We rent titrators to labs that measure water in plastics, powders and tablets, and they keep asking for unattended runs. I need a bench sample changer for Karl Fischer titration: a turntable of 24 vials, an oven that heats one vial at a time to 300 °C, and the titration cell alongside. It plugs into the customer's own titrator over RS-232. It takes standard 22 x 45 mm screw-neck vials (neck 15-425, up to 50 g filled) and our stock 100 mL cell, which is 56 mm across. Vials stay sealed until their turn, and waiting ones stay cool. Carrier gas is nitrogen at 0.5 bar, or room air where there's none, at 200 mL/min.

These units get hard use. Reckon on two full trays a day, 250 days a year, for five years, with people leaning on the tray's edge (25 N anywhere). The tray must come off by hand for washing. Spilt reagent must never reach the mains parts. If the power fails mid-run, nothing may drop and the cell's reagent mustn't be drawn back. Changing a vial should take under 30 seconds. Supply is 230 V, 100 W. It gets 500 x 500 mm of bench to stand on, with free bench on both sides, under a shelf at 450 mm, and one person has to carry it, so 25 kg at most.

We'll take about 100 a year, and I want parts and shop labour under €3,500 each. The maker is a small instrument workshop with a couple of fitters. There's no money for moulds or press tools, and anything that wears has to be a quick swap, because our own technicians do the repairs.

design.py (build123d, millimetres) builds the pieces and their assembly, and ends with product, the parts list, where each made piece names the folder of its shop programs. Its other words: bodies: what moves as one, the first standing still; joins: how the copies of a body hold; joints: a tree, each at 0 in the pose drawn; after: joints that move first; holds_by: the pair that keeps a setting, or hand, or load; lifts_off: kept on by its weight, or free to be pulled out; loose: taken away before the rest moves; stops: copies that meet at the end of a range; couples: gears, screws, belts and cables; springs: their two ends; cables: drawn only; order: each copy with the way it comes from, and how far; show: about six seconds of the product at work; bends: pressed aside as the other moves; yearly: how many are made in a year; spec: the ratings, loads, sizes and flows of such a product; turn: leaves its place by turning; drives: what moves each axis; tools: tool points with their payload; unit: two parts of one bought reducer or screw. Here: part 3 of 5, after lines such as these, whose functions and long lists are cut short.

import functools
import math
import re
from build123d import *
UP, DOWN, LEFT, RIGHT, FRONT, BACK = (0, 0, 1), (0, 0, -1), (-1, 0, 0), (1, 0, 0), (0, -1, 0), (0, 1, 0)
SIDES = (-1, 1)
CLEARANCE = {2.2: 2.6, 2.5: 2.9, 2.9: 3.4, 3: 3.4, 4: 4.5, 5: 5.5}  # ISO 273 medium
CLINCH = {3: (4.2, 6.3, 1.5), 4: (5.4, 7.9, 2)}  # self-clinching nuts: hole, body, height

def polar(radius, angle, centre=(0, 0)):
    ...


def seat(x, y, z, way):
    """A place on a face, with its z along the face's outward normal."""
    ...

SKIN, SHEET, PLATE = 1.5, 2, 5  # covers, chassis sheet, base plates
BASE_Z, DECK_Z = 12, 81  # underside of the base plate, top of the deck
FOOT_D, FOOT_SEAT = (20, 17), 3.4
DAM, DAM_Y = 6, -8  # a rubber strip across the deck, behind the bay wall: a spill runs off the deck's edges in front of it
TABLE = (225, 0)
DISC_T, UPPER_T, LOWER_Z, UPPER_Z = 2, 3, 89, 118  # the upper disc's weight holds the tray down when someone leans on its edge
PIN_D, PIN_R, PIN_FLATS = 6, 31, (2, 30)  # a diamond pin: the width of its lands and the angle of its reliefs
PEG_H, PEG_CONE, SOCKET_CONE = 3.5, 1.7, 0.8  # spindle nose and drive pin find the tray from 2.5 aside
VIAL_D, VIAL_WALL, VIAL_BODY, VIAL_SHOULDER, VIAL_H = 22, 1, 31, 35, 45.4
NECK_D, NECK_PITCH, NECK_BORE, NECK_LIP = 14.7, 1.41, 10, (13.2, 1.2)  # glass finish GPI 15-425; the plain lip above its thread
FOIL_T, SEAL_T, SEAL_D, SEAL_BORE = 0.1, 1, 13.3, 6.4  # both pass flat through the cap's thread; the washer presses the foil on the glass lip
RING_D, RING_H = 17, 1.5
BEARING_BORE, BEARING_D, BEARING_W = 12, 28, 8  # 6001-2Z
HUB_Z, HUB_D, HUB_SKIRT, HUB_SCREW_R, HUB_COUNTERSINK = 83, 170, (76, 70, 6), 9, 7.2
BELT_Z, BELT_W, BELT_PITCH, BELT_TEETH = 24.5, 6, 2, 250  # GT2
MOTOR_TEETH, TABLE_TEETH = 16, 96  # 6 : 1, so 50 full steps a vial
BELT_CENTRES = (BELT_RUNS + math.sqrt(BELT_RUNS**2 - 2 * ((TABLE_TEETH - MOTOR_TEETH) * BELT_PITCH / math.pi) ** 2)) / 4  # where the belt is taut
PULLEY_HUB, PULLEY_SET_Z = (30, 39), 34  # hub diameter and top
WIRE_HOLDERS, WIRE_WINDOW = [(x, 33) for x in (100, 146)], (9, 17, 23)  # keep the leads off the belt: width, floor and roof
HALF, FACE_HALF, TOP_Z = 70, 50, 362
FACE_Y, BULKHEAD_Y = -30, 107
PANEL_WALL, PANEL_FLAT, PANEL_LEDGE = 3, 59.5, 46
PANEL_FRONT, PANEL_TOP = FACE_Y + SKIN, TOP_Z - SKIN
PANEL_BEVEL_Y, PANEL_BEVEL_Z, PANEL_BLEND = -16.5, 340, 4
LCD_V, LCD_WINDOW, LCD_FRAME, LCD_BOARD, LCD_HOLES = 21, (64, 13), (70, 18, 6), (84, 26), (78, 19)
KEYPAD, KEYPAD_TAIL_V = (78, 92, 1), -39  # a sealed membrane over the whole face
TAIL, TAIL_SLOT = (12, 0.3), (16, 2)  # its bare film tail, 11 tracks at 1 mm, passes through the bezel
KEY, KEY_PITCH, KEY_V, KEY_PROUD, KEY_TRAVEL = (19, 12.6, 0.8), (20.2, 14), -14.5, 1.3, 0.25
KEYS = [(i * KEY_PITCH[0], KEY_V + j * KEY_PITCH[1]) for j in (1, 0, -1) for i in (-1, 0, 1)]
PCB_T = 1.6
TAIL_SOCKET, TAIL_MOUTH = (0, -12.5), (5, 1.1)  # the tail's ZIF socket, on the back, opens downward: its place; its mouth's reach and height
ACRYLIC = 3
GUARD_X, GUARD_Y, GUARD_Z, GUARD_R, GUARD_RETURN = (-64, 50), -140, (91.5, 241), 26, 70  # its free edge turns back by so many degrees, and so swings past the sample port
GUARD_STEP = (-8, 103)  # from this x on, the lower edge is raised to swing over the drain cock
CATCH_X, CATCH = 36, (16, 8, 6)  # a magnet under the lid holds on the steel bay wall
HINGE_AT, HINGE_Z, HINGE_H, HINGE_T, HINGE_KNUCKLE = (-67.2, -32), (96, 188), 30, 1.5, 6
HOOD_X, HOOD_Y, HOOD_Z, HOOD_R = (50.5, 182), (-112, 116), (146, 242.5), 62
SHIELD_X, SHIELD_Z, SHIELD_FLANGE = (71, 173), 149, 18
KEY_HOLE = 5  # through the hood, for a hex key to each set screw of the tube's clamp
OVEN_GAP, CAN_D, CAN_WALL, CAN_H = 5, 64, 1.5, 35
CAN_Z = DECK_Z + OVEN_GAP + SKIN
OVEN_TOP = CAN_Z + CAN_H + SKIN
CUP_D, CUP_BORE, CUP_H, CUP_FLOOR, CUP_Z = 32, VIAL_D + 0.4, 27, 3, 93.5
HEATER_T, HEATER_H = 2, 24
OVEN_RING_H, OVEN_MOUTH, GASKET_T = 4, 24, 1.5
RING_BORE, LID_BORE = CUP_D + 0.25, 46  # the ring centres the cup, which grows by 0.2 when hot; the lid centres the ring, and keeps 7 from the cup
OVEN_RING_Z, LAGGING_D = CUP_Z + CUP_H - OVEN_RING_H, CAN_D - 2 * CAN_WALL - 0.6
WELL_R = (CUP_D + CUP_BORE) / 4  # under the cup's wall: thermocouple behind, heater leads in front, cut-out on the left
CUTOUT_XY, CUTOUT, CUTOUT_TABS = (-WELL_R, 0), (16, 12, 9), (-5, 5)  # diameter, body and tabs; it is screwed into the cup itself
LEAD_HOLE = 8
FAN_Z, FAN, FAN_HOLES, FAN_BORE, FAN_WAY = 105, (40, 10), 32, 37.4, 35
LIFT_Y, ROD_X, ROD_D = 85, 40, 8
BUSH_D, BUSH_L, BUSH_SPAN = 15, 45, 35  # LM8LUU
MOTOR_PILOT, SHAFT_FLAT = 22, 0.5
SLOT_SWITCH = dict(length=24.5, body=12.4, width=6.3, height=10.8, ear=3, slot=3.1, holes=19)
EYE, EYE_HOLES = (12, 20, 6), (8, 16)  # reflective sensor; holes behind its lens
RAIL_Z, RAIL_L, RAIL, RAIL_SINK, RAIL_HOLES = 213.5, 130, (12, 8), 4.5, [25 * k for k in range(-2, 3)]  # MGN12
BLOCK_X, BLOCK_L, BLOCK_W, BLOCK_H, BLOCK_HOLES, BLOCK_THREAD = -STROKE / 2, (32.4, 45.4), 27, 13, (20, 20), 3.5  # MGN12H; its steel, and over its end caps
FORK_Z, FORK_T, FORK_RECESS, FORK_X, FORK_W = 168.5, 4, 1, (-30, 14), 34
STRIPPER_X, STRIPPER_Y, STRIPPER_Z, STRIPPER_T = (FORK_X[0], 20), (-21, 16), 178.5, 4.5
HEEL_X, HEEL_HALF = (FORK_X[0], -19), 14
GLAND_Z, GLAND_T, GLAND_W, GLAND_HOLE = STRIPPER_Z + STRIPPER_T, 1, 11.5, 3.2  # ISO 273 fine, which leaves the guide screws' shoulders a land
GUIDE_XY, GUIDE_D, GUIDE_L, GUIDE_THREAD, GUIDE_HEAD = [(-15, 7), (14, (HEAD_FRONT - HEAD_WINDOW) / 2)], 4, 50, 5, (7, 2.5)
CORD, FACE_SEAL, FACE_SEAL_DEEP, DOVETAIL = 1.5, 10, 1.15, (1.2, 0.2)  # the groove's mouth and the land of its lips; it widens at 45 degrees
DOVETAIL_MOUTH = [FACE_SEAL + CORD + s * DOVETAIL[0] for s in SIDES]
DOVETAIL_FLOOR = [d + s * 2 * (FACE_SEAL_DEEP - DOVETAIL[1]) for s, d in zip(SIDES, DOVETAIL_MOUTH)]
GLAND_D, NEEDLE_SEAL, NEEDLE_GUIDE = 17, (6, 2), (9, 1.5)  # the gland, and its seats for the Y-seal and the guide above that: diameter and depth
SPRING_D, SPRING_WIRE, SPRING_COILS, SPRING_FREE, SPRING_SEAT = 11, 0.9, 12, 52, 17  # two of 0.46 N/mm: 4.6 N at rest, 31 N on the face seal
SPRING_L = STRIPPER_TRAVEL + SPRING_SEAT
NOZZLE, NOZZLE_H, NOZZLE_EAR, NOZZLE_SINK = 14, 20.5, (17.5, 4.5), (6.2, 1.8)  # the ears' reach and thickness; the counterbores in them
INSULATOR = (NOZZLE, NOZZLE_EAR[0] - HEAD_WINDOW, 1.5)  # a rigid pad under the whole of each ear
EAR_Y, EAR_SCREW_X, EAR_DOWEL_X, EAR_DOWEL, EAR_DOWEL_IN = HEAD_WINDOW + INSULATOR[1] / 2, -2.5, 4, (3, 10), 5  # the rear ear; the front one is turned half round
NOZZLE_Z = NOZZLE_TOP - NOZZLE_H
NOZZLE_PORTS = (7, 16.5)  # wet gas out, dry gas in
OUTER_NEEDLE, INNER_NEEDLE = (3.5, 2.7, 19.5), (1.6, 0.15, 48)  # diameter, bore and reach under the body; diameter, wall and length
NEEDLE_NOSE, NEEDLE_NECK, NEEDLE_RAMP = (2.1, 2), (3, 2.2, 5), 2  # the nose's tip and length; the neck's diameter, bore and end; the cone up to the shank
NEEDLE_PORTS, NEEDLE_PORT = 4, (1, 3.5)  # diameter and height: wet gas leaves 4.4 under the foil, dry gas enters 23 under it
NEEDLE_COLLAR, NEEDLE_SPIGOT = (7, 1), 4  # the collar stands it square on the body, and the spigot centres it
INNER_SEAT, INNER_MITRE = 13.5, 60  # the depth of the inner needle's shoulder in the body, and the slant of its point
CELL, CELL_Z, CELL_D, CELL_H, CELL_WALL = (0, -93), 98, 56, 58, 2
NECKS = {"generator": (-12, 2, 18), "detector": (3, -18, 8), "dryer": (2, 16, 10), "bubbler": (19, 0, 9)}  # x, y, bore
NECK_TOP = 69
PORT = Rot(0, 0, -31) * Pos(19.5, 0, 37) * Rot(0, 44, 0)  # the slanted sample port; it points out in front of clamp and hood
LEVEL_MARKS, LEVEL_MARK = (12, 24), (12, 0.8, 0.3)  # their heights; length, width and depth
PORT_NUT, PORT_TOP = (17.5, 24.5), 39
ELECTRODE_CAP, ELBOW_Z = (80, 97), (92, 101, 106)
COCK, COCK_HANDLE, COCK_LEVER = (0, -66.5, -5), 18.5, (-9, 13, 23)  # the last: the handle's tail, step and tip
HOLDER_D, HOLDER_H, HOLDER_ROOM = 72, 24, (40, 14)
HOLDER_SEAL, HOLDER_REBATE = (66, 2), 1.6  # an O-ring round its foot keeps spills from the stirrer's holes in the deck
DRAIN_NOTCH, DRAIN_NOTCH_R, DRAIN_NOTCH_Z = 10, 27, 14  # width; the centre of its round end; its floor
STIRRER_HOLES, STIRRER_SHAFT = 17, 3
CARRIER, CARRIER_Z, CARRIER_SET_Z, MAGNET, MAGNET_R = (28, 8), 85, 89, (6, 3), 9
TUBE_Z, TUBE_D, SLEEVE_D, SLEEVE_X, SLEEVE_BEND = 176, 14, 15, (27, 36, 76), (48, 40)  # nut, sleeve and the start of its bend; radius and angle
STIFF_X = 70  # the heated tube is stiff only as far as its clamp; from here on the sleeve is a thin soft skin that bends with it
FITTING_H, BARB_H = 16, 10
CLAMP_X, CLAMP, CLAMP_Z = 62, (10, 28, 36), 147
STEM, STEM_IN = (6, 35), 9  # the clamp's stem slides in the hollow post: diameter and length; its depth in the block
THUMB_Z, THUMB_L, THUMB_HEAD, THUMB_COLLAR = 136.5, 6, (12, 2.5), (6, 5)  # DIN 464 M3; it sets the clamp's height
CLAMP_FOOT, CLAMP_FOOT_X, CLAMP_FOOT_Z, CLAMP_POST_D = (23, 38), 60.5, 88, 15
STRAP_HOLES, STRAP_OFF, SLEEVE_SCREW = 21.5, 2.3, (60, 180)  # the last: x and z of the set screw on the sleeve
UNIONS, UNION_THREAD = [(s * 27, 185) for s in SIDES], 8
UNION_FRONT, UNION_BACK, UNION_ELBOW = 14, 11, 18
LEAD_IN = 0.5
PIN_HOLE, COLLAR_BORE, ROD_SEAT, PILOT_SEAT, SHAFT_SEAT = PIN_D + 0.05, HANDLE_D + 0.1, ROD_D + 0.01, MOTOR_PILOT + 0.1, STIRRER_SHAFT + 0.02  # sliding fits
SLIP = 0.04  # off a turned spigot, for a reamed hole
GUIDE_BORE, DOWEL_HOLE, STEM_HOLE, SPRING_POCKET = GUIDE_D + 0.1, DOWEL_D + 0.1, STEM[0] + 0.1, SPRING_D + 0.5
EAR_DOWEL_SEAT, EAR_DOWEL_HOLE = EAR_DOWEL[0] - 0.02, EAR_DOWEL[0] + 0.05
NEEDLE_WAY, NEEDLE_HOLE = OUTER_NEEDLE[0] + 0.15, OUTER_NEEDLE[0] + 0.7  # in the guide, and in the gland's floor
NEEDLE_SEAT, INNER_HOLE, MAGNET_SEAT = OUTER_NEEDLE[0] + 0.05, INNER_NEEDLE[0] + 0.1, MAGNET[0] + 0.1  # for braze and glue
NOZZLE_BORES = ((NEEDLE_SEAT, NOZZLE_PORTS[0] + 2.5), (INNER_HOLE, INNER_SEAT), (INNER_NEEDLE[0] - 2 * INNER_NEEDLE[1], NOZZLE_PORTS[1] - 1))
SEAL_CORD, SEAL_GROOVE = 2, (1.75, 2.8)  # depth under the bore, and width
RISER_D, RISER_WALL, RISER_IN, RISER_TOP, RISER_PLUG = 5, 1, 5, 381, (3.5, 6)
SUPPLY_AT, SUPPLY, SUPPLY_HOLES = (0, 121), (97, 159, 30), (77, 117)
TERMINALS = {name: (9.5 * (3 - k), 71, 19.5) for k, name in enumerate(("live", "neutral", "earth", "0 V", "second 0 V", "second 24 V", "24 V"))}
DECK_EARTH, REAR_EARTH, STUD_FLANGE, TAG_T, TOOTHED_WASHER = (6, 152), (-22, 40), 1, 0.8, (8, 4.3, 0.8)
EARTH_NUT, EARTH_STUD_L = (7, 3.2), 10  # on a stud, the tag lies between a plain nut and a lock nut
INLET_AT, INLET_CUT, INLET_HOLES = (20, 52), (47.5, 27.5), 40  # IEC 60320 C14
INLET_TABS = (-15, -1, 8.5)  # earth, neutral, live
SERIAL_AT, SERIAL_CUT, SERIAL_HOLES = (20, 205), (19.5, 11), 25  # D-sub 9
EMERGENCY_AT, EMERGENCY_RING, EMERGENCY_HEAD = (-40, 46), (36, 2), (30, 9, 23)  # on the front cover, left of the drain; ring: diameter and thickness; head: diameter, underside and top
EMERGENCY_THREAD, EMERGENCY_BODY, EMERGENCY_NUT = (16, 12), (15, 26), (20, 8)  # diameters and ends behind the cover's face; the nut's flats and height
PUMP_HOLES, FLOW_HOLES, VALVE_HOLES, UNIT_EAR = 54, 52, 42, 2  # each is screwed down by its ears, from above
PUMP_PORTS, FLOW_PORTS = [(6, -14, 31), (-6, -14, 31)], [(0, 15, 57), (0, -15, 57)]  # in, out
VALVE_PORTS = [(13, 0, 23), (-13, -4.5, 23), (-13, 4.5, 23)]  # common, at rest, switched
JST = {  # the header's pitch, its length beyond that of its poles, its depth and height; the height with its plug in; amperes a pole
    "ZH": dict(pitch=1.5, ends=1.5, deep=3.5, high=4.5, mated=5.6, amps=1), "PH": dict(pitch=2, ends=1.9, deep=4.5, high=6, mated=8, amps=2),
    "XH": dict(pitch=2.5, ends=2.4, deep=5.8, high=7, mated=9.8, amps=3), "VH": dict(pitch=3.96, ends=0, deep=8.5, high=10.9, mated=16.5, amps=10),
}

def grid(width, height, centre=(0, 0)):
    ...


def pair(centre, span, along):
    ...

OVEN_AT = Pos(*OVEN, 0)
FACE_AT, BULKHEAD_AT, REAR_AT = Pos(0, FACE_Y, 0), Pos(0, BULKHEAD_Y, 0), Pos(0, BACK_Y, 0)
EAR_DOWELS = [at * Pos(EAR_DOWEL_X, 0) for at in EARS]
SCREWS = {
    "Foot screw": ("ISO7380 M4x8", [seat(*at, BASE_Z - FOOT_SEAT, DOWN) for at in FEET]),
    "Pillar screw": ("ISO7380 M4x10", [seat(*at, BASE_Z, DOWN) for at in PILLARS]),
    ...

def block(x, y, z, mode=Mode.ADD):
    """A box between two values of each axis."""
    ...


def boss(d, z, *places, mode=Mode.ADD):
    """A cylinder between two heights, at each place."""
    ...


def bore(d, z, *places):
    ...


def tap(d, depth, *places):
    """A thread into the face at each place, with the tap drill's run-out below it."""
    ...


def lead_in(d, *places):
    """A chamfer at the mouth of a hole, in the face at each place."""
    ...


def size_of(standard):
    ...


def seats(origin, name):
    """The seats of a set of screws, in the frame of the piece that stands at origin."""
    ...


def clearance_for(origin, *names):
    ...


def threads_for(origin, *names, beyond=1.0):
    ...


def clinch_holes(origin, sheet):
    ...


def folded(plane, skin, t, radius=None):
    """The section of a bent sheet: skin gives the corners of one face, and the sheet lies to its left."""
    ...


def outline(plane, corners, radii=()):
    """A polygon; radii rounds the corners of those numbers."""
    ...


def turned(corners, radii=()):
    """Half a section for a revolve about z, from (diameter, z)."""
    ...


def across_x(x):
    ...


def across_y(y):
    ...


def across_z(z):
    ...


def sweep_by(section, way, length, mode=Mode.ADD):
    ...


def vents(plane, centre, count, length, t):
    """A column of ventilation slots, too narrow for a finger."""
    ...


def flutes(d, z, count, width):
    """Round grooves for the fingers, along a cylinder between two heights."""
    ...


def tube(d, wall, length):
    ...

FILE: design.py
def make_nozzle_cover():
    """Seals on the cap and round the outer needle, and strips the vial off the needles as the head rises. Its heel carries the fork."""
    with BuildPart() as cover:
        with BuildSketch():
            with Locations((sum(STRIPPER_X) / 2, sum(STRIPPER_Y) / 2)):
                RectangleRounded(STRIPPER_X[1] - STRIPPER_X[0], STRIPPER_Y[1] - STRIPPER_Y[0], 2)
        extrude(amount=STRIPPER_T)
        block(HEEL_X, (-HEEL_HALF, HEEL_HALF), (0, FORK_Z + FORK_T - STRIPPER_Z))
        bore(GLAND_D, (FACE_SEAL_DEEP, STRIPPER_T))
        revolve(turned([(0, 0), (DOVETAIL_MOUTH[1], 0), (DOVETAIL_MOUTH[1], DOVETAIL[1]), (DOVETAIL_FLOOR[1], FACE_SEAL_DEEP), (0, FACE_SEAL_DEEP)]), Axis.Z, mode=Mode.SUBTRACT)
        bore(3, (0, STRIPPER_T), *GUIDE_XY)
        threads_for(OVEN_AT * Pos(0, 0, STRIPPER_Z), "Fork screw")
    return cover.part


def make_seal_gland():
    """About the cover's underside. It holds the face seal round its boss, and the Y-seal and the guide in its bore; it drops into the cover from above."""
    (seal, seal_h), (guide, guide_h), outside, top = NEEDLE_SEAL, NEEDLE_GUIDE, GLAND_D - SLIP, STRIPPER_T
    step = top - guide_h
    with BuildPart() as gland:
        revolve(turned([(NEEDLE_HOLE, 0), (DOVETAIL_MOUTH[0], 0), (DOVETAIL_MOUTH[0], DOVETAIL[1]), (DOVETAIL_FLOOR[0], FACE_SEAL_DEEP), (outside - 0.6, FACE_SEAL_DEEP), (outside, FACE_SEAL_DEEP + 0.3),
                        (outside, top), (guide + 0.6, top), (guide, top - 0.3), (guide, step), (seal + 0.6, step), (seal, step - 0.5), (seal, step - seal_h), (NEEDLE_HOLE, step - seal_h)], {3: 0.2}), Axis.Z)
    return gland.part


def make_needle_guide():
    """Its funnel centres the cover on the outer needle before the shank reaches the seal, and keeps the shank off the steel."""
    outside, high = NEEDLE_GUIDE[0] - SLIP, NEEDLE_GUIDE[1]
    with BuildPart() as guide:
        revolve(turned([(NEEDLE_WAY, 0), (outside, 0), (outside, high), (NEEDLE_WAY + 2 * LEAD_IN, high), (NEEDLE_WAY, high - LEAD_IN)]), Axis.Z)
    return guide.part


def make_gland_plate():
    """Shuts gland and guide in; the guide screws' shoulders clamp it, and the springs stand on it."""
    with BuildPart() as plate:
        with BuildSketch():
            Circle(GLAND_D / 2 + 1)
            for x, y in GUIDE_XY:
                SlotCenterPoint((x / 2, y / 2), (x, y), GLAND_W)
        extrude(amount=GLAND_T)
        bore(NEEDLE_SEAL[0], (0, GLAND_T))
        bore(GLAND_HOLE, (0, GLAND_T), *GUIDE_XY)
    return plate.part


def make_nozzle_spring():
    return tube(SPRING_D, SPRING_WIRE, SPRING_L)


def make_nozzle_insulator():
    with BuildPart() as pad:
        Box(*INSULATOR, align=(Align.CENTER, Align.CENTER, Align.MIN))
        bore(CLEARANCE[3], (0, INSULATOR[2]), (EAR_SCREW_X, 0))
        bore(EAR_DOWEL[0] + 0.1, (0, INSULATOR[2]), (EAR_DOWEL_X, 0))
    return pad.part

def make_nozzle_body():
    """Dry gas goes down the inner needle; wet gas comes up round it and leaves by the lower port. Each ear has a dowel and a screw."""
    origin, half, (reach, ear) = OVEN_AT * Pos(0, 0, NOZZLE_Z), NOZZLE / 2, NOZZLE_EAR
    side = [(half, 0), (half, NOZZLE_H - ear), (reach, NOZZLE_H - ear), (reach, NOZZLE_H)]
    with BuildPart() as body:
        sweep_by(outline(across_x(-half), side + [(-y, z) for y, z in side[::-1]]), RIGHT, NOZZLE)
        for size, deep in NOZZLE_BORES:
            revolve(turned([(0, 0), (size, 0), (size, deep), (0, deep + 0.3 * size)]), Axis.Z, mode=Mode.SUBTRACT)  # each drill's point is the inner needle's lead-in or stop
        lead_in(NEEDLE_SEAT, seat(0, 0, 0, DOWN))
        tap(5, 5.5, *[seat(half, 0, z, RIGHT) for z in NOZZLE_PORTS])
        bore(EAR_DOWEL_HOLE, (NOZZLE_H - ear, NOZZLE_H), *EAR_DOWELS)
        clearance_for(origin, "Nozzle screw")
        bore(NOZZLE_SINK[0], (0, NOZZLE_SINK[1]), *seats(origin, "Nozzle screw"))
    return body.part


def make_outer_needle():
    """About the tip of its nose."""
    (d, wide, reach), (tip, nose), (neck, narrow, end), (collar, thick) = OUTER_NEEDLE, NEEDLE_NOSE, NEEDLE_NECK, NEEDLE_COLLAR
    (port, port_z), top = NEEDLE_PORT, reach + NEEDLE_SPIGOT
    with BuildPart() as needle:
        revolve(turned([(0, 0), (tip, 0), (neck, nose), (neck, end), (d, end + NEEDLE_RAMP), (d, reach - thick), (collar, reach - thick), (collar, reach), (d, reach), (d, top), (0, top)]), Axis.Z)
        bore(INNER_HOLE, (0, top))
        for size, floor in ((narrow, port_z - port), (wide, end + NEEDLE_RAMP)):
            revolve(turned([(0, floor - 0.3 * size), (size, floor), (size, top), (0, top)]), Axis.Z, mode=Mode.SUBTRACT)
        bore(port, (0, d), *[Rot(0, 0, 360 * k / NEEDLE_PORTS) * seat(0, 0, port_z, RIGHT) for k in range(NEEDLE_PORTS)])
    return needle.part


def make_inner_needle():
    d, wall, length = INNER_NEEDLE
    with BuildPart() as needle:
        boss(d, (-d, length))
        bore(d - 2 * wall, (-d, length))
        split(bisect_by=Plane.XY.rotated((0, -INNER_MITRE, 0)))  # the bevel that pierces the foil
    return needle.part


# ---- Cell bay ----
def make_cell_holder():
    origin, floor, foot = Pos(*CELL, DECK_Z), CELL_Z - DECK_Z, HOLDER_SEAL[0]
    with BuildPart() as holder:
        revolve(turned([(HOLDER_ROOM[0], 0), (foot, 0), (foot, HOLDER_REBATE), (HOLDER_D, HOLDER_REBATE), (HOLDER_D, HOLDER_H - 2), (HOLDER_D - 4, HOLDER_H), (CELL_D + 2.4, HOLDER_H),
                        (CELL_D + 0.6, HOLDER_H - 1), (CELL_D + 0.6, floor), (0, floor), (0, HOLDER_ROOM[1]), (HOLDER_ROOM[0], HOLDER_ROOM[1])]), Axis.Z)
        with BuildSketch(across_z(DRAIN_NOTCH_Z)):
            SlotCenterPoint((0, -HOLDER_D / 2), (0, -DRAIN_NOTCH_R), DRAIN_NOTCH)
        extrude(amount=HOLDER_H, mode=Mode.SUBTRACT)
        bore(2.3, (0, -11), *seats(origin, "Holder screw"))
    return holder.part


def make_magnet_carrier():
    d, high = CARRIER
    with BuildPart() as carrier:
        boss(d, (0, high))
        chamfer(carrier.edges().filter_by(GeomType.CIRCLE), 0.5)
        bore(SHAFT_SEAT, (0, high))
        bore(MAGNET_SEAT, (high, high - MAGNET[1]), *pair((0, 0), 2 * MAGNET_R, RIGHT))
        bore(3, (0, -d / 2), seat(0, d / 2, CARRIER_SET_Z - CARRIER_Z, BACK))
    return carrier.part


def make_clamp_foot():
    origin = Pos(CLAMP_FOOT_X, CELL[1], CLAMP_FOOT_Z)
    with BuildPart() as foot:
        with BuildSketch():
            RectangleRounded(*CLAMP_FOOT, 2)
        extrude(amount=SHEET)
        clearance_for(origin, "Clamp foot screw", "Clamp post screw")
    return foot.part


def make_clamp_post():
    foot = CLAMP_FOOT_Z + SHEET
    high = CLAMP_Z - foot
    with BuildPart() as post:
        boss(CLAMP_POST_D, (0, high))
        chamfer(post.edges().filter_by(GeomType.CIRCLE), 0.5)
        bore(STEM_HOLE, (high, high + STEM_IN - STEM[1] - 2))
        lead_in(STEM_HOLE, seat(0, 0, high, UP))
        tap(4, 7.5, seat(0, 0, 0, DOWN))
        bore(3, (0, CLAMP_POST_D / 2), seat(0, 0, THUMB_Z - foot, RIGHT))  # for the thumb screw
    return post.part


def make_clamp_block():
    origin, (thick, wide, high) = Pos(CLAMP_X, CELL[1], CLAMP_Z), CLAMP
    with BuildPart() as clamp:
        with BuildSketch(Plane.YZ):
            Rectangle(wide, high, align=(Align.CENTER, Align.MIN))
            with Locations((0, high)):
                SlotCenterToCenter(2 * (CLAMP_Z + high - TUBE_Z), SLEEVE_D, rotation=90, mode=Mode.SUBTRACT)
        extrude(amount=thick / 2, both=True)
        bore(STEM_HOLE, (0, STEM_IN))
        lead_in(STEM_HOLE, seat(0, 0, 0, DOWN))
        bore(4, (0, -wide / 2), seat(0, -wide / 2, seats(origin, "Clamp set screw")[0].position.Z, FRONT))
        bore(3, (0, -wide / 2), seat(SLEEVE_SCREW[0] - CLAMP_X, -wide / 2, SLEEVE_SCREW[1] - CLAMP_Z, FRONT))
        threads_for(origin, "Strap screw")
    return clamp.part


def make_clamp_strap():
    with BuildPart() as strap:
        with BuildSketch():
            with Locations((STRAP_OFF / 2, 0)):
                RectangleRounded(CLAMP[0], CLAMP[1] + 1, 1.5)
        extrude(amount=SKIN)
        clearance_for(Pos(CLAMP_X, CELL[1], CLAMP_Z + CLAMP[2]), "Strap screw")
    return strap.part


# ---- Guard and hood ----
def make_guard_wall():
    (left, right), high, (step_x, step_z) = GUARD_X, GUARD_Z[1] - ACRYLIC - GUARD_Z[0], GUARD_STEP
    tangent = GUARD_R * math.tan(math.radians(GUARD_RETURN / 2))
    corner = (right - GUARD_R + tangent, GUARD_Y)
    with BuildPart() as wall:
        sweep_by(folded(Plane.XY, [(left, HINGE_AT[1] - 4), (left, GUARD_Y), corner, polar(tangent + 1.5, GUARD_RETURN, corner)], ACRYLIC, GUARD_R - ACRYLIC), UP, high)
        step = [(step_x, -1), (right, -1), (right, step_z - GUARD_Z[0]), (step_x, step_z - GUARD_Z[0])]
        sweep_by(outline(across_y(GUARD_Y), step, {3: 4}), BACK, GUARD_R, Mode.SUBTRACT)
        clearance_for(Pos(0, 0, GUARD_Z[0]), "Guard screw")
    return wall.part


def make_guard_lid():
    (left, right), back = GUARD_X, FACE_Y - 0.5
    corners = [(left, GUARD_Y), (right, GUARD_Y), (right, back), (-PANEL_FLAT - 0.5, back), (left, PANEL_FRONT + 3)]
    with BuildPart() as lid:
        sweep_by(outline(Plane.XY, corners, {0: GUARD_R, 1: GUARD_R}), UP, ACRYLIC)
    return lid.part


def make_hood_wall():
    (left, right), (front, back) = HOOD_X, HOOD_Y
    with BuildPart() as wall:
        sweep_by(folded(Plane.XY, [(left, front), (right, front), (right, back)], ACRYLIC, HOOD_R - ACRYLIC), UP, HOOD_Z[1] - ACRYLIC - HOOD_Z[0])
        for name in ("Clamp set screw", "Sleeve set screw"):
            x, _, z = SCREWS[name][1][0].position
            bore(KEY_HOLE, (0, -ACRYLIC), seat(x, front, z - HOOD_Z[0], FRONT))
    return wall.part


def make_hood_top():
    (left, right), (front, back), gap = HOOD_X, HOOD_Y, 0.5
    corners = [(left, front), (right, front), (right, back), (HALF + gap, back), (HALF + gap, PANEL_BEVEL_Y - gap), (PANEL_FLAT + gap, PANEL_FRONT - gap), (left, PANEL_FRONT - gap)]
    with BuildPart() as top:
        sweep_by(outline(Plane.XY, corners, {1: HOOD_R}), UP, ACRYLIC)
        clearance_for(Pos(0, 0, HOOD_Z[1] - ACRYLIC), "Hood screw")
    return top.part


def make_shield_plate():
    back, top = SHEET + SHEET, HOOD_Z[1] - ACRYLIC
    with BuildPart() as plate:
        sweep_by(folded(across_x(SHIELD_X[0]), [(back, SHIELD_Z), (back, top), (back - SHIELD_FLANGE, top)], SHEET), RIGHT, SHIELD_X[1] - SHIELD_X[0])
        clinch_holes(BULKHEAD_AT, "Shield plate")
    return plate.part


# ---- Standard parts ----
HEADS = {"ISO4762": {2.5: (4.5, 2.5), 3: (5.5, 3), 4: (7, 4), 5: (8.5, 5)}, "ISO7380": {3: (5.7, 1.65), 4: (7.6, 2.2), 5: (9.5, 2.75)},
         "ISO7045": {4: (8, 3.1)}, "TAPPING": {2.2: (4.2, 1.83), 2.9: (5.5, 2.41)}, "ISO10642": {3: (6.72, 1.86), 4: (8.96, 2.48)}}


def hexagon(flats, z, mode=Mode.ADD):
    with BuildSketch(across_z(z[0])) as section:
        RegularPolygon(flats / 2, 6, major_radius=False)
    sweep_by(section.sketch, UP, z[1] - z[0], mode)


@functools.cache
def make_screw(standard):
    kind, (d, length) = standard.split()[0], size_of(standard)
    wide, high = HEADS.get(kind, {}).get(d, (d, 0))
    head = {"ISO4026": [(d, 0), (0, 0)], "ISO10642": [(d, -high), (wide, 0), (0, 0)], "ISO4762": [(d, 0), (wide, 0), (wide, high), (0, high)]}
    dome = [(d, 0), (wide, 0), (wide, 0.2 * high), (0.8 * wide, 0.65 * high), (0.5 * wide, high), (0, high)]
    top = 0 if kind == "ISO10642" else high
    with BuildPart() as screw:
        revolve(turned([(0, -length), (0.77 * d, -length), (d, 0.12 * d - length), *head.get(kind, dome)]), Axis.Z)
        hexagon(0.5 * d if kind in ("ISO4026", "TAPPING") else 0.62 * d, (top - 0.35 * d, top), Mode.SUBTRACT)
    return screw.part


def make_nut(d, flats, high):
    with BuildPart() as nut:
        hexagon(flats, (0, high))
        bore(d, (0, high))
    return nut.part


def make_ring(outside, inside, high):
    return tube(outside, (outside - inside) / 2, high)


def make_pin(d, length):
    with BuildPart() as pin:
        boss(d, (0, length))
        chamfer(pin.edges().filter_by(GeomType.CIRCLE), 0.3)
    return pin.part


def make_diamond_pin():
    """Its lands lie across the tray's radius, so it turns the tray and leaves the centring to the spindle."""
    (land, angle), shank = PIN_FLATS, LOWER_Z - HUB_Z
    with BuildPart() as pin:
        revolve(turned([(0, -shank), (PIN_D - 0.8, -shank), (PIN_D, 0.4 - shank), (PIN_D, PEG_H - PEG_CONE), (PIN_D - 2 * PEG_CONE, PEG_H), (0, PEG_H)]), Axis.Z)
        y = math.sqrt(PIN_D**2 - land**2) / 2
        x = land / 2 + y * math.tan(math.radians(angle / 2))
        for s in SIDES:
            sweep_by(outline(Plane.XY, [(s * land / 2, y), (s * x, 0), (s * land / 2, -y), (s * PIN_D, -y), (s * PIN_D, y)]), UP, PEG_H, Mode.SUBTRACT)
    return pin.part


def make_thumb_screw():
    (head, thick), (collar, high) = THUMB_HEAD, THUMB_COLLAR
    with BuildPart() as screw:
        revolve(turned([(0, -THUMB_L), (2.4, -THUMB_L), (3, 0.3 - THUMB_L), (3, 0), (collar, 0), (collar, high), (head, high), (head, high + thick), (0, high + thick)]), Axis.Z)
        flutes(head, (high, high + thick), 30, 0.8)
    return screw.part


def make_dam():
    with BuildPart() as dam:
        Box(2 * (HALF - PANEL_WALL), DAM, DAM, align=(Align.CENTER, Align.CENTER, Align.MIN))
    return dam.part


def make_guard_catch():
    with BuildPart() as catch:
        Box(*CATCH, align=(Align.CENTER, Align.MAX, Align.MAX))
    return catch.part


def make_weld_stud(d, length):
    with BuildPart() as stud:
        boss(d + 1.5, (0, STUD_FLANGE))
        boss(d, (STUD_FLANGE, length))
    return stud.part


def make_clinch_nut(d):
    hole, body, high = CLINCH[d]
    with BuildPart() as nut:
        boss(body, (0, high))
        boss(hole, (0, -0.9))
        bore(d, (-0.9, high))
    return nut.part


def make_lock_nut():
    with BuildPart() as nut:
        hexagon(EARTH_NUT[0], (0, EARTH_NUT[1]))
        boss(6.6, (EARTH_NUT[1], 5))
        bore(4, (0, 5))
    return nut.part


def make_wire_holder():
    wide, floor, roof = WIRE_WINDOW
    with BuildPart() as holder:
        block((-6, 6), (-6, 6), (0, 1.5))
        block((-2, 2), (-2, 2), (0, floor))
        block((-2, 2), (-wide / 2 - 1, wide / 2 + 1), (floor - 1, roof + 1))
        block((-2, 2), (-wide / 2, wide / 2), (floor, roof), Mode.SUBTRACT)
    return holder.part


def make_insert():
    with BuildPart() as insert:
        boss(4, (0, -4))
        bore(3, (0, -4))
    return insert.part


def make_o_ring(inside, cord):
    with BuildPart() as ring:
        Torus((inside + cord) / 2, cord / 2)
    return ring.part


def make_seal(bore_d):
    """A column's O-ring for that bore."""
    return make_o_ring(bore_d - 2 * SEAL_GROOVE[0], SEAL_CORD)


def make_lip_seal():
    """A Y-seal, lips down; the outer needle's nose and ports pass inside its lip, and its ramp then spreads it."""
    (outside, high), inside, lip = NEEDLE_SEAL, OUTER_NEEDLE[0], 0.3
    with BuildPart() as seal:
        revolve(turned([(inside - lip, 0), (inside + 2 * lip, 0), ((inside + outside) / 2, high / 2), (outside - 2 * lip, 0), (outside + lip, 0), (outside, high / 2), (outside, high),
                        (inside + lip, high), (inside + lip, high / 2)]), Axis.Z)
    return seal.part


def make_circlip(groove, back, lug):
    """DIN 471, 1 thick."""
    with BuildPart() as clip:
        with BuildSketch():
            with Locations((0, 0.2 * back)):
                Circle(groove / 2 + 0.8 * back)
            Rectangle(0.7 * groove, groove, align=(Align.CENTER, Align.MAX))
            Circle(groove / 2 + lug, mode=Mode.INTERSECT)
            Circle(groove / 2, mode=Mode.SUBTRACT)
            Rectangle(0.23 * groove, groove, align=(Align.CENTER, Align.MAX), mode=Mode.SUBTRACT)
        extrude(amount=1)
    return clip.part


def make_grommet(hole, inside):
    with BuildPart() as grommet:
        revolve(turned([(inside, 2), (hole + 5, 2), (hole + 5, 0), (hole, 0), (hole, -SHEET), (hole + 3, -SHEET), (hole + 1, -SHEET - 2), (inside, -SHEET - 2)]), Axis.Z)
    return grommet.part


def make_rubber_foot():
    with BuildPart() as foot:
        revolve(turned([(4.3, 0), (FOOT_D[0], 0), (FOOT_D[1], -BASE_Z), (9, -BASE_Z), (9, -FOOT_SEAT), (4.3, -FOOT_SEAT)], {2: 1.5}), Axis.Z)
    return foot.part


def make_levelling_foot():
    with BuildPart() as foot:
        revolve(turned([(0, 0), (17, 0), (18, 0.5), (18, 3), (15, 4.5), (6, 4.5), (6, 20), (0, 20)]), Axis.Z)
        flutes(18, (0, 4.5), 8, 5)
    return foot.part


def make_shoulder_screw():
    (head, high), d = GUIDE_HEAD, GUIDE_D - 0.02
    with BuildPart() as screw:
        revolve(turned([(0, -GUIDE_THREAD), (3, -GUIDE_THREAD), (3, 0), (d, 0), (d, GUIDE_L), (head, GUIDE_L), (head, GUIDE_L + high), (0, GUIDE_L + high)]), Axis.Z)
        hexagon(2, (GUIDE_L + 1, GUIDE_L + high), Mode.SUBTRACT)
    return screw.part


def make_hinge_leaf(door):
    """A lift-off hinge about its pin, with the leaves at right angles as the guard is shut."""
    half, knuckle = HINGE_H / 2, HINGE_KNUCKLE / 2
    face = (GUARD_X[0] - HINGE_AT[0], PANEL_FRONT - HINGE_AT[1])
    with BuildPart() as leaf:
        if door:
            block((face[0] - HINGE_T, face[0]), (-knuckle - 0.4, -20), (0, HINGE_H))
            block((face[0] - HINGE_T, face[0]), (0, -20), (half, HINGE_H))
            boss(HINGE_KNUCKLE, (half, HINGE_H))
            bore(3.1, (half, HINGE_H - 2))
        else:
            block((knuckle + 0.6, 17), (face[1] - HINGE_T, face[1]), (0, HINGE_H))
            block((0, 17), (face[1] - HINGE_T, face[1]), (0, half))
            boss(HINGE_KNUCKLE, (0, half))
            boss(3, (half, HINGE_H - 3))
        clearance_for(Pos(*HINGE_AT, HINGE_Z[0]), "Guard screw" if door else "Hinge screw")
    return leaf.part


# ---- Motors and drive parts, bought ----
def make_stepper(side, length, pitch, hole, shaft):
    with BuildPart() as motor:
        block((-side / 2, side / 2), (-side / 2, side / 2), (0, -length))
        chamfer(motor.edges().filter_by(Axis.Z), side / 10)
        boss(MOTOR_PILOT, (0, 2))
        bore(shaft + 0.2, (2, -7))
        bore(hole, (0, -4.5), *grid(pitch, pitch))
    return motor.part


def make_motor_shaft(d, length, flat=0):
    with BuildPart() as shaft:
        boss(d, (-6.8, length))
        chamfer(shaft.edges().group_by(Axis.Z)[-1], d / 10)
        if flat:
            block((-d, d), (d / 2 - SHAFT_FLAT, d), (length - flat, length), Mode.SUBTRACT)
    return shaft.part


def make_lead_nut(bore_d, barrel, flange, thick, length, circle, holes, hole):
    with BuildPart() as nut:
        boss(flange, (0, thick))
        boss(barrel, (0, -length))
        bore(bore_d + 0.1, (thick, -length))
        bore(hole, (0, thick), *[polar(circle / 2, a) for a in holes])
    return nut.part


def pitch_radius(teeth):
    return teeth * BELT_PITCH / (2 * math.pi)


def make_pulley(teeth, flange, hub, hub_top, shaft):
    """GT2, about the middle of its teeth."""
    tips, face = pitch_radius(teeth) - 0.254, BELT_W / 2 + 0.5
    groove = [(0, -0.7), (-0.5, -0.52), (-0.75, -0.24), (-0.75, 0.24), (-0.5, 0.52), (0, 0.7)]
    rim = [polar(tips + h, 360 * k / teeth + math.degrees(u / (tips + h))) for k in range(teeth) for h, u in groove]
    with BuildPart() as pulley:
        sweep_by(outline(across_z(-face), rim), UP, 2 * face)
        for s in SIDES:
            boss(flange, (s * face, s * (face + 1)))
        boss(hub, (face + 1, hub_top))
        bore(shaft, (-face - 1, hub_top))
    return pulley.part


def make_pinion():
    with BuildPart() as pinion:
        add(make_pulley(MOTOR_TEETH, 13, 13, 10.5, 5))
        bore(3, (0, -6.5), seat(-6.5, 0, 7.5, LEFT))
    return pinion.part


def make_table_pulley():
    origin, (hub, top) = Pos(*TABLE, BELT_Z), PULLEY_HUB
    with BuildPart() as pulley:
        add(make_pulley(TABLE_TEETH, 65, hub, top - BELT_Z, BEARING_BORE))
        bore(4, (0, -hub / 2), seat(0, hub / 2, PULLEY_SET_Z - BELT_Z, BACK))
        bore(3, (0, -7), *seats(origin, "Index screw"))
    return pulley.part


def on_belt(s, h):
    """The point s along the belt's pitch line from behind the pinion, and h outside it."""
    small, large = pitch_radius(MOTOR_TEETH), pitch_radius(TABLE_TEETH)
    slope, half = math.asin((large - small) / BELT_CENTRES), BELT_TEETH * BELT_PITCH / 2
    s, side = (s, 1) if s <= half else (2 * half - s, -1)
    wrap, run = small * (math.pi / 2 - slope), BELT_CENTRES * math.cos(slope)
    if s > wrap + run:
        x, y = polar(large + h, math.degrees((half - s) / large), (BELT_CENTRES, 0))
    else:
        x, y = polar(max(s - wrap, 0), math.degrees(slope), polar(small + h, 180 - math.degrees(min(s, wrap) / small)))
    return x, side * y


def make_belt():
    tooth = [(-0.68, -0.254), (-0.48, -0.725), (-0.216, -0.96), (0.216, -0.96), (0.48, -0.725), (0.68, -0.254)]
    small, large = pitch_radius(MOTOR_TEETH) + 0.376, pitch_radius(TABLE_TEETH) + 0.376
    tangent = 90 + math.degrees(math.asin((large - small) / BELT_CENTRES))
    with BuildPart() as belt:
        with BuildSketch(across_z(-BELT_W / 2)):
            with BuildLine():
                near = CenterArc((0, 0), small, tangent, 360 - 2 * tangent)
                far = CenterArc((BELT_CENTRES, 0), large, -tangent, 2 * tangent)
                Line(near @ 1, far @ 0)
                Line(far @ 1, near @ 0)
            make_face()
        extrude(amount=BELT_W)
        sweep_by(outline(across_z(-BELT_W / 2), [on_belt(k * BELT_PITCH + u, h) for k in range(BELT_TEETH) for u, h in tooth]), UP, BELT_W, Mode.SUBTRACT)
    return belt.part


def make_ball_bush():
    with BuildPart() as bush:
        grooves = [p for z in (-BUSH_SPAN / 2, BUSH_SPAN / 2 - 1.1) for p in ((BUSH_D, z), (14.3, z), (14.3, z + 1.1), (BUSH_D, z + 1.1))]
        end = BUSH_L / 2
        revolve(turned([(ROD_D + 0.04, -end), (BUSH_D - 0.6, -end), (BUSH_D, 0.3 - end), *grooves, (BUSH_D, end - 0.3), (BUSH_D - 0.6, end), (ROD_D + 0.04, end)]), Axis.Z)
    return bush.part


def rail_section(x, play):
    side, top = RAIL[0] / 2 + play, RAIL[1] + play
    half = [(side, 0), (side, 3.8), (side - 1, 4.8), (side - 1, 5.6), (side, 6.6), (side, top)]
    return outline(across_x(x), half + [(-y, z) for y, z in half[::-1]])


def make_rail():
    with BuildPart() as rail:
        sweep_by(rail_section(-RAIL_L / 2, 0), RIGHT, RAIL_L)
        with Locations(*[(x, 0, RAIL[1]) for x in RAIL_HOLES]):
            CounterBoreHole(1.75, 3, RAIL_SINK)
    return rail.part


def make_rail_block():
    (steel, caps), half = BLOCK_L, BLOCK_W / 2
    with BuildPart() as slider:
        block((-steel / 2, steel / 2), (-half, half), (3, BLOCK_H))
        block((-caps / 2, caps / 2), (0.3 - half, half - 0.3), (3, BLOCK_H - 0.4))
        sweep_by(rail_section(-caps / 2, 0.1), RIGHT, caps, Mode.SUBTRACT)
        bore(3, (BLOCK_H, BLOCK_H - BLOCK_THREAD), *grid(*BLOCK_HOLES))
    return slider.part


def make_stirrer_motor():
    with BuildPart() as motor:
        boss(24.4, (0, -30))
        boss(7, (0, 1.5))
        bore(STIRRER_SHAFT + 0.1, (1.5, -7))
        bore(3, (0, -4), *pair((0, 0), STIRRER_HOLES, RIGHT))
    return motor.part


def make_fan_frame():
    side, deep = FAN
    with BuildPart() as frame:
        with BuildSketch():
            RectangleRounded(side, side, 3.4)
            Circle(FAN_BORE / 2, mode=Mode.SUBTRACT)
        extrude(amount=deep)
        with BuildSketch():
            Circle(10.5)
            with PolarLocations(14.5, 3, -90):
                Rectangle(9.5, 3.8)
        extrude(amount=2)
        bore(3.5, (0, deep), *grid(FAN_HOLES, FAN_HOLES))
    return frame.part


def make_fan_rotor():
    with BuildPart() as rotor:
        boss(21, (2.2, 9.5))
        with Locations(*[Rot(0, 0, 360 * k / 7) * Pos(13.5, 0, 6) * Rot(38, 0, 0) for k in range(7)]):
            Box(8, 9, 0.8)
    return rotor.part


# ---- Electric parts, bought ----
def make_supply():
    (wide, long, high), step = SUPPLY, 17
    with BuildPart() as supply:
        block((-wide / 2, wide / 2), (-long / 2, long / 2 - step), (0, high))
        block((-wide / 2, wide / 2), (-long / 2, long / 2), (0, 1.5))
        block((-34, 34), (long / 2 - step, long / 2 - 2), (0, 17))
        for x, y, z in TERMINALS.values():
            boss(6.6, (17, z), (x, y))
            for s in SIDES:
                block((x + s * 4, x + s * 5.5), (long / 2 - step, long / 2 - 2), (17, 25))
        vents(across_z(high), (0, -8), 14, 70, 1.5)
        bore(3, (0, 3.5), *grid(*SUPPLY_HOLES))
    return supply.part


def make_mains_inlet():
    """IEC 60320 C14, with fuse drawer and rocker switch, wired to three tabs."""
    wide, high = INLET_CUT
    with BuildPart() as inlet:
        with BuildSketch():
            RectangleRounded(wide + 4, high + 3.5, 2)
            SlotCenterToCenter(INLET_HOLES, 10, rotation=90)
        extrude(amount=3)
        block((0.2 - wide / 2, wide / 2 - 0.2), (0.2 - high / 2, high / 2 - 0.2), (0, -24))
        sweep_by(outline(across_z(3), [(-21.8, -12.3), (-10.2, -12.3), (-5.2, -7.3), (-5.2, 7.3), (-10.2, 12.3), (-21.8, 12.3)]), DOWN, 16.5, Mode.SUBTRACT)
        with Locations((-15.5, -7, -6), (-15.5, 7, -6), (-11.5, 0, -6)):
            Box(4, 2, 15)
        block((-3.2, 3.8), (-11.5, 11.5), (3, 3.6))
        sweep_by(outline(across_x(7.7), [(-8.8, 3), (8.8, 3), (8.8, 6.5), (0, 4), (-8.8, 4)]), RIGHT, 12.6)
        with Locations(*[(x, 0, -28) for x in INLET_TABS]):
            Box(0.8, 4.8, 8)
        bore(CLEARANCE[3], (0, 3), *pair((0, 0), INLET_HOLES, BACK))
    return inlet.part


def make_earth_tag():
    with BuildPart() as tag:
        boss(8, (0, TAG_T))
        block((0, -9), (-2, 2), (0, TAG_T))
        boss(4.4, (0, 10), seat(-7, 0, 2.3, LEFT))
        bore(4.3, (0, TAG_T))
    return tag.part


def make_serial_socket():
    with BuildPart() as socket:
        with BuildSketch():
            RectangleRounded(31, 12.5, 1)
        extrude(amount=1)
        sweep_by(outline(across_z(-10), [(-7.3, -4), (7.3, -4), (8.7, 4), (-8.7, 4)], dict.fromkeys(range(4), 2)), UP, 17)
        bore(1, (7, 3), *[(2.77 * k / 2, 1.42 if k % 2 == 0 else -1.42) for k in range(-4, 5)])
        bore(3.2, (0, 1), *pair((0, 0), SERIAL_HOLES, RIGHT))
    return socket.part


def make_round_socket(plugged):
    with BuildPart() as socket:
        boss(UNION_THREAD, (0, -10))
        boss(12, (0, 2))
        boss(9, (2, 14 if plugged else 6))
        if not plugged:
            bore(7, (6, 1))
    return socket.part


def make_emergency_stop():
    """About the front cover's face: the yellow ring in front, the contact behind."""
    (d, end), (body, deep), (ring, thick) = EMERGENCY_THREAD, EMERGENCY_BODY, EMERGENCY_RING
    with BuildPart() as button:
        boss(ring, (0, thick))
        boss(20, (thick, EMERGENCY_HEAD[1]))
        boss(d, (0, -end))
        boss(body, (-end, -deep))
    return button.part


def make_emergency_head():
    d, low, high = EMERGENCY_HEAD
    with BuildPart() as head:
        revolve(turned([(0, low), (d - 8, low), (d, low + 4), (d, high - 3), (d - 6, high), (0, high)]), Axis.Z)
    return head.part


def make_plug(series, pins):
    """A JST header on the board, with its keyed plug in it."""
    size, wall = JST[series], 0.9
    half, side = (size["pitch"] * pins + size["ends"]) / 2, size["deep"] / 2
    with BuildPart() as plug:
        block((-half, half), (-side, side), (0, size["high"]))
        block((wall - half, half - wall), (wall - side, side - wall), (size["high"], size["mated"]))
    return plug.part


def make_tail_socket():
    """A ZIF socket for a film of 1 mm pitch; its slider clamps the tail."""
    (mouth, level), (wide, thick) = TAIL_MOUTH, TAIL
    with BuildPart() as socket:
        block((-8.4, 8.4), (-0.4, mouth), (0, 2.6))
        block((-9.5, 9.5), (mouth - 0.9, mouth), (0, 2.6))
        block((-wide / 2 - 0.1, wide / 2 + 0.1), (1, mouth), (level - thick, level + thick), Mode.SUBTRACT)
    return socket.part


def make_keypad():
    """A membrane keypad, with a clear window and nine embossed keys on snap domes."""
    wide, high, thick = KEYPAD
    with BuildPart() as keypad:
        with BuildSketch():
            RectangleRounded(wide, high, 1)
            with Locations((0, LCD_V)):
                Rectangle(*LCD_WINDOW, mode=Mode.SUBTRACT)
        extrude(amount=thick)
        with BuildSketch(across_z(thick)):
            with Locations(*KEYS):
                RectangleRounded(KEY[0] + 0.1, KEY[1] + 0.1, 0.65)
        extrude(amount=KEY_PROUD - KEY[2] - KEY_TRAVEL - thick, mode=Mode.SUBTRACT)
    return keypad.part


def make_keypad_window():
    with BuildPart() as window:
        Box(*LCD_WINDOW, KEYPAD[2], align=(Align.CENTER, Align.CENTER, Align.MIN))
    return window.part


def make_key():
    wide, high, thick = KEY
    with BuildPart() as key:
        with BuildSketch():
            RectangleRounded(wide, high, 0.6)
        extrude(amount=-thick)
        with BuildSketch():  # the field inside the embossed rim
            RectangleRounded(wide - 2, high - 2, 0.5)
        extrude(amount=-0.2, mode=Mode.SUBTRACT)
    return key.part


def make_display():
    (wide, high, thick), board = LCD_FRAME, LCD_BOARD
    with BuildPart() as display:
        block((-wide / 2, wide / 2), (-high / 2, high / 2), (0, -thick))
        block((-board[0] / 2, board[0] / 2), (-board[1] / 2, board[1] / 2), (-thick, -thick - PCB_T))
        block((-13, 13), (7, 12), (-thick - PCB_T, -thick - PCB_T - 6))
        block((-LCD_WINDOW[0] / 2, LCD_WINDOW[0] / 2), (-LCD_WINDOW[1] / 2, LCD_WINDOW[1] / 2), (0, -2), Mode.SUBTRACT)
        bore(CLEARANCE[2.2], (-thick, -thick - PCB_T), *grid(*LCD_HOLES))
    return display.part


def make_display_glass():
    with BuildPart() as glass:
        block((-LCD_WINDOW[0] / 2, LCD_WINDOW[0] / 2), (-LCD_WINDOW[1] / 2, LCD_WINDOW[1] / 2), (0, -2))
    return glass.part


def make_slot_switch():
    length, body, width, height, ear, slot, holes = SLOT_SWITCH.values()
    with BuildPart() as switch:
        with BuildSketch():
            SlotOverall(length, width)
        extrude(amount=ear)
        block((-body / 2, body / 2), (-width / 2, width / 2), (0, height))
        block((-slot / 2, slot / 2), (-width, width), (ear, height), Mode.SUBTRACT)
        bore(3.2, (0, ear), *pair((0, 0), holes, RIGHT))
    return switch.part


def make_eye():
    wide, long, thick = EYE
    with BuildPart() as eye:
        block((-wide / 2, wide / 2), (0, long), (0, thick))
        bore(3, (0, -0.5), *[seat(s * 2.5, 0, thick / 2, FRONT) for s in SIDES])
        bore(3.2, (0, thick), *[(0, y) for y in EYE_HOLES])
    return eye.part


def make_heater():
    with BuildPart() as heater:
        boss(CUP_D + 2 * HEATER_T, (-HEATER_T, HEATER_H - HEATER_T))
        bore(CUP_D, (0, HEATER_H))
        bore(5, (0, -HEATER_T), (0, WELL_R))
        bore(CUTOUT[0] + 1, (0, -HEATER_T), CUTOUT_XY)
    return heater.part


def make_lagging():
    """Rigid: the cup stands on its floor."""
    floor, top = CUP_Z - HEATER_T - CAN_Z, OVEN_RING_Z - CAN_Z - 1
    with BuildPart() as lagging:
        boss(LAGGING_D, (0, top))
        bore(CUP_D + 2 * HEATER_T + 0.4, (floor, top))
        bore(6.5, (0, floor), *pair((0, 0), 2 * WELL_R, BACK))
        bore(CUTOUT[0] + 1, (0, floor + HEATER_T + 0.5), CUTOUT_XY)
    return lagging.part


def make_oven_ring():
    """Of the same board as the lagging. Its spigot stays under the lid's face, where an empty fork lands."""
    spigot, shoulder, top = LID_BORE - 0.1, OVEN_RING_H + 1, OVEN_TOP - OVEN_RING_Z - 0.3
    with BuildPart() as ring:
        revolve(turned([(RING_BORE, 0), (LAGGING_D, 0), (LAGGING_D, shoulder), (spigot, shoulder), (spigot, top - 0.3), (spigot - 0.6, top), (OVEN_MOUTH + 1.6, top), (OVEN_MOUTH, top - 0.8),
                        (OVEN_MOUTH, OVEN_RING_H), (RING_BORE, OVEN_RING_H)]), Axis.Z)
    return ring.part


def make_oven_bush():
    spigot, gap = LEAD_HOLE - 0.5, OVEN_GAP - 0.3
    with BuildPart() as bush:
        revolve(turned([(5, -SHEET), (spigot, -SHEET), (spigot, 0), (11, 0), (11, gap), (spigot, gap), (spigot, OVEN_GAP + SKIN), (5, OVEN_GAP + SKIN)]), Axis.Z)
    return bush.part


def make_thermocouple():
    with BuildPart() as probe:
        boss(3, (0, 5))
        hexagon(4, (-6, 0))
    return probe.part

def make_cut_out():
    """About the face that it feels with."""
    d, body, tabs = CUTOUT
    with BuildPart() as switch:
        boss(3, (0, 5))
        boss(d, (0, -body))
        with Locations(*[(0, y, -body - tabs / 2) for y in CUTOUT_TABS]):
            Box(4.8, 0.8, tabs)
    return switch.part


# ---- Gas parts and glassware, bought ----
def nipples(z, *places):
    """Barbs for tube of 3 x 2, ending at that height."""
    boss(3, (z - 7, z), *places)
    bore(1.5, (z - 7, z), *places)


def ears(span, along):
    """The foot of a gas unit, with a hole at each end."""
    with BuildSketch() as foot:
        SlotCenterToCenter(span, 7, rotation=90 * along[1])
    extrude(foot.sketch, amount=UNIT_EAR)
    bore(CLEARANCE[3], (0, UNIT_EAR), *pair((0, 0), span, along))


def make_pump():
    with BuildPart() as pump:
        block((-13, 13), (-23, 23), (0, PUMP_PORTS[0][2] - 7))
        boss(22, (24, 54), (0, 10))
        nipples(PUMP_PORTS[0][2], *[p[:2] for p in PUMP_PORTS])
        ears(PUMP_HOLES, BACK)
    return pump.part


def make_flow_controller():
    with BuildPart() as unit:
        block((-10, 10), (-22, 22), (0, FLOW_PORTS[0][2] - 7))
        nipples(FLOW_PORTS[0][2], *[p[:2] for p in FLOW_PORTS])
        ears(FLOW_HOLES, BACK)
    return unit.part


def make_valve():
    with BuildPart() as valve:
        block((-17, 17), (-9, 9), (0, VALVE_PORTS[0][2] - 7))
        boss(14, (16, 42))
        nipples(VALVE_PORTS[0][2], *[p[:2] for p in VALVE_PORTS])
        ears(VALVE_HOLES, RIGHT)
    return valve.part


def make_barb():
    with BuildPart() as barb:
        hexagon(7, (0, 3))
        boss(5, (0, -4))
        boss(3, (3, BARB_H))
        bore(1.5, (-4, BARB_H))
    return barb.part


def make_union(elbow):
    """A PTFE bulkhead union; its axis points out of the wall."""
    with BuildPart() as union:
        boss(UNION_THREAD, (0, -UNION_BACK))
        boss(14, (0, 3))
        if elbow:
            boss(10, (3, UNION_FRONT + 6))
            boss(9, (0, 8), seat(0, 0, UNION_FRONT, RIGHT))
            boss(11, (8, UNION_ELBOW), seat(0, 0, UNION_FRONT, RIGHT))
            bore(2, (0, UNION_ELBOW), seat(0, 0, UNION_FRONT, RIGHT))
        else:
            boss(10.5, (3, UNION_FRONT))
        bore(2, (-UNION_BACK, UNION_FRONT))
    return union.part


def make_air_filter():
    with BuildPart() as holder:
        boss(UNION_THREAD, (0, -UNION_BACK))
        revolve(turned([(0, 0), (20, 0), (20, 6), (0, 6)], {2: 2}), Axis.Z)
        bore(2, (-UNION_BACK, 6))
    return holder.part


def make_relief_valve():
    with BuildPart() as valve:
        hexagon(8, (0, 3))
        boss(5, (0, -4))
        boss(7, (3, 9))
        bore(2, (-4, 2))
    return valve.part


def make_filling(d, low, high):
    with BuildPart() as filling:
        boss(d, (low, high))
        bore(RISER_D, (low, high))
    return filling.part


def make_vial():
    inside, (lip, lip_h) = VIAL_D - 2 * VIAL_WALL, NECK_LIP
    with BuildPart() as vial:
        revolve(turned([(0, 0), (VIAL_D, 0), (VIAL_D, VIAL_BODY + 1.5), (RING_D, VIAL_SHOULDER), (NECK_D, VIAL_SHOULDER), (NECK_D, VIAL_H - lip_h), (lip, VIAL_H - lip_h), (lip, VIAL_H),
                        (NECK_BORE, VIAL_H), (NECK_BORE, VIAL_SHOULDER - 1), (inside, VIAL_BODY), (inside, VIAL_WALL), (0, VIAL_WALL)], {1: 1.5, 2: 3}), Axis.Z)
    return vial.part


def make_foil():
    with BuildPart() as foil:
        boss(SEAL_D, (0, FOIL_T))
    return foil.part


def make_cell():
    """Amber vessel with four ground necks, a slanted sample port and a drain cock."""
    inside, drain = CELL_D - 2 * CELL_WALL, Location(Plane(COCK, z_dir=Vector(0, -20, 6) - Vector(COCK)))
    barrel, spout = seat(*COCK, RIGHT), Location(Plane(COCK, z_dir=(0, -7, -13)))
    with BuildPart() as cell:
        revolve(turned([(0, 0), (CELL_D, 0), (CELL_D, CELL_H), (0, CELL_H)], {1: 4, 2: 9}), Axis.Z)
        for x, y, d in NECKS.values():
            boss(d + 3, (CELL_H - 8, NECK_TOP), (x, y))
        boss(13, (0, PORT_NUT[1]), PORT)
        boss(7, (0, 46), drain)
        boss(11.5, (-10, 10), barrel)
        for s in SIDES:
            boss(13, (s * 7.5, s * 10), barrel)  # the beads at the barrel's ends
        boss(6, (0, 17), spout)
        revolve(turned([(0, CELL_WALL), (inside, CELL_WALL), (inside, CELL_H - CELL_WALL), (0, CELL_H - CELL_WALL)], {1: 2, 2: 7}), Axis.Z, mode=Mode.SUBTRACT)
        for x, y, d in NECKS.values():
            bore(d, (CELL_H - 9, NECK_TOP), (x, y))
        bore(9, (0, PORT_NUT[1]), PORT)
        bore(3, (0, 48), drain)
        bore(3, (0, 17), spout)
        bore(8, (-10, 10), barrel)
        long, wide, deep = LEVEL_MARK
        for z in LEVEL_MARKS:
            mark = turned([(CELL_D - 2 * deep, z), (CELL_D + 1, z), (CELL_D + 1, z + wide), (CELL_D - 2 * deep, z + wide)])
            angle = math.degrees(2 * long / CELL_D)
            revolve(Rot(0, 0, -90 - angle / 2) * mark, Axis.Z, angle, mode=Mode.SUBTRACT)
    return cell.part


def make_electrode(name, tip):
    """A glass stem with a ground joint, about its neck."""
    d = NECKS[name][2]
    with BuildPart() as stem:
        revolve(turned([(0, tip), (d - 3, tip), (d - 3, CELL_H), (d, CELL_H + 1), (d, NECK_TOP), (d + 2, NECK_TOP), (d + 2, NECK_TOP + 5), (9, ELECTRODE_CAP[0]), (0, ELECTRODE_CAP[0])]), Axis.Z)
        bore(d - 6, (tip + 1, ELECTRODE_CAP[0] - 3))
    return stem.part


def make_electrode_cap():
    low, high = ELECTRODE_CAP
    with BuildPart() as cap:
        revolve(turned([(0, low), (9, low), (9, high - 4), (4, high), (0, high)]), Axis.Z)
    return cap.part


def make_drying_tube():
    d = NECKS["dryer"][2]
    with BuildPart() as dryer:
        revolve(turned([(4, CELL_H), (d, CELL_H), (d, NECK_TOP), (d + 2, NECK_TOP), (d + 2, NECK_TOP + 2), (7, NECK_TOP + 6), (7, 97), (14, 102), (14, 117), (8, 121), (8, 130), (13, 132), (13, 138), (4, 138),
                        (4, 120), (11, 116), (11, 103), (4, 98)]), Axis.Z)
        arm = Pos(-5.5, 0, 111) * Rot(0, -30, 0)  # the side arm for the exhaust
        boss(7, (0, 12), arm)
        bore(3, (-2, 12), arm)
    return dryer.part


def make_bubbler():
    x, _, d = NECKS["bubbler"]
    arm = seat(0, 0, TUBE_Z - CELL_Z, RIGHT)
    with BuildPart() as bubbler:
        revolve(turned([(0, 8), (4, 8), (4, CELL_H), (d, CELL_H + 1), (d, ELBOW_Z[0]), (0, ELBOW_Z[0])]), Axis.Z)
        boss(6, (0, SLEEVE_X[0] - x + 5), arm)
        bore(2, (8, ELBOW_Z[0]))
        bore(2, (0, SLEEVE_X[0] - x + 5), arm)
    return bubbler.part


def make_bubbler_elbow():
    low, arm, high = ELBOW_Z
    with BuildPart() as elbow:
        revolve(turned([(0, low), (10.5, low), (10.5, high), (0, high)], {2: 2}), Axis.Z)
        boss(7, (0, 10), seat(0, 0, arm, LEFT))
        bore(2, (low, arm))
        bore(2, (0, 10), seat(0, 0, arm, LEFT))
    return elbow.part


def make_port_nut():
    with BuildPart() as nut:
        boss(18, PORT_NUT)
        bore(13, PORT_NUT)
    return nut.part


def make_port_plug():
    with BuildPart() as plug:
        revolve(turned([(0, PORT_NUT[0]), (9, PORT_NUT[0]), (9, PORT_NUT[1]), (17, PORT_NUT[1]), (17, PORT_TOP), (0, PORT_TOP)], {4: 2}), Axis.Z)
        flutes(17, (PORT_NUT[1], PORT_TOP), 24, 1.2)
    return plug.part


def make_cock_plug():
    with BuildPart() as plug:
        revolve(turned([(0, -17), (8, -17), (8, -12.5), (12, -12.5), (12, -10), (8, -10), (8, 10), (11.5, 10), (11.5, 23), (0, 23)]), Axis.Z)
        bore(5.94, (-6, 6), seat(0, 0, COCK_HANDLE, RIGHT))  # grips the handle
    return plug.part


def make_cock_handle():
    tail, step, tip = COCK_LEVER
    with BuildPart() as handle:
        revolve(turned([(0, tail), (5, tail), (6, tail + 0.5), (6, step), (5, step), (5, tip - 0.5), (4, tip), (0, tip)]), Axis.Z)
    return handle.part


def make_cock_nut():
    with BuildPart() as nut:
        add(make_ring(13, 8, 5.5))
        flutes(13, (0, 5.5), 10, 2)
    return nut.part


def make_stir_bar():
    with BuildPart() as bar:
        revolve(turned([(0, -12.5), (7, -12.5), (7, 12.5), (0, 12.5)], {1: 3, 2: 3}), Axis.Z)
    return bar.part


def make_tube_sleeve():
    """The heated tube's stiff end, from its nut on the bubbler through the clamp, and the soft skin that runs on over the tube."""
    nut, start, straight = SLEEVE_X
    with BuildPart() as sleeve:
        with BuildLine() as path:
            Line((STIFF_X, 0), (straight, 0))
            JernArc((straight, 0), (1, 0), *SLEEVE_BEND)
        with BuildSketch(across_x(STIFF_X)):
            Circle(SLEEVE_D / 2)
            Circle(TUBE_D / 2, mode=Mode.SUBTRACT)
        sweep(path=path.line)
        boss(SLEEVE_D, (start, STIFF_X), seat(0, 0, 0, RIGHT))
        boss(10, (0, start - nut), seat(nut, 0, 0, RIGHT))
        for z in (3, 6):  # the grooves round its nut
            add(seat(nut + z, 0, 0, RIGHT) * make_ring(11, 9, 0.8), mode=Mode.SUBTRACT)
        bore(6, (0, 5), seat(nut, 0, 0, RIGHT))
        bore(2, (0, STIFF_X - nut), seat(nut, 0, 0, RIGHT))
    return sleeve.part


def make_tube_fitting():
    with BuildPart() as fitting:
        hexagon(7, (0, 4))
        revolve(turned([(0, -4), (5, -4), (5, 4), (7, 4), (7, 9), (TUBE_D, FITTING_H), (0, FITTING_H)]), Axis.Z)
        bore(2, (-4, FITTING_H))
    return fitting.part


# ---- Where the other pieces stand ----
STATION_VIAL = 7  # the next one to be measured, counted from 0
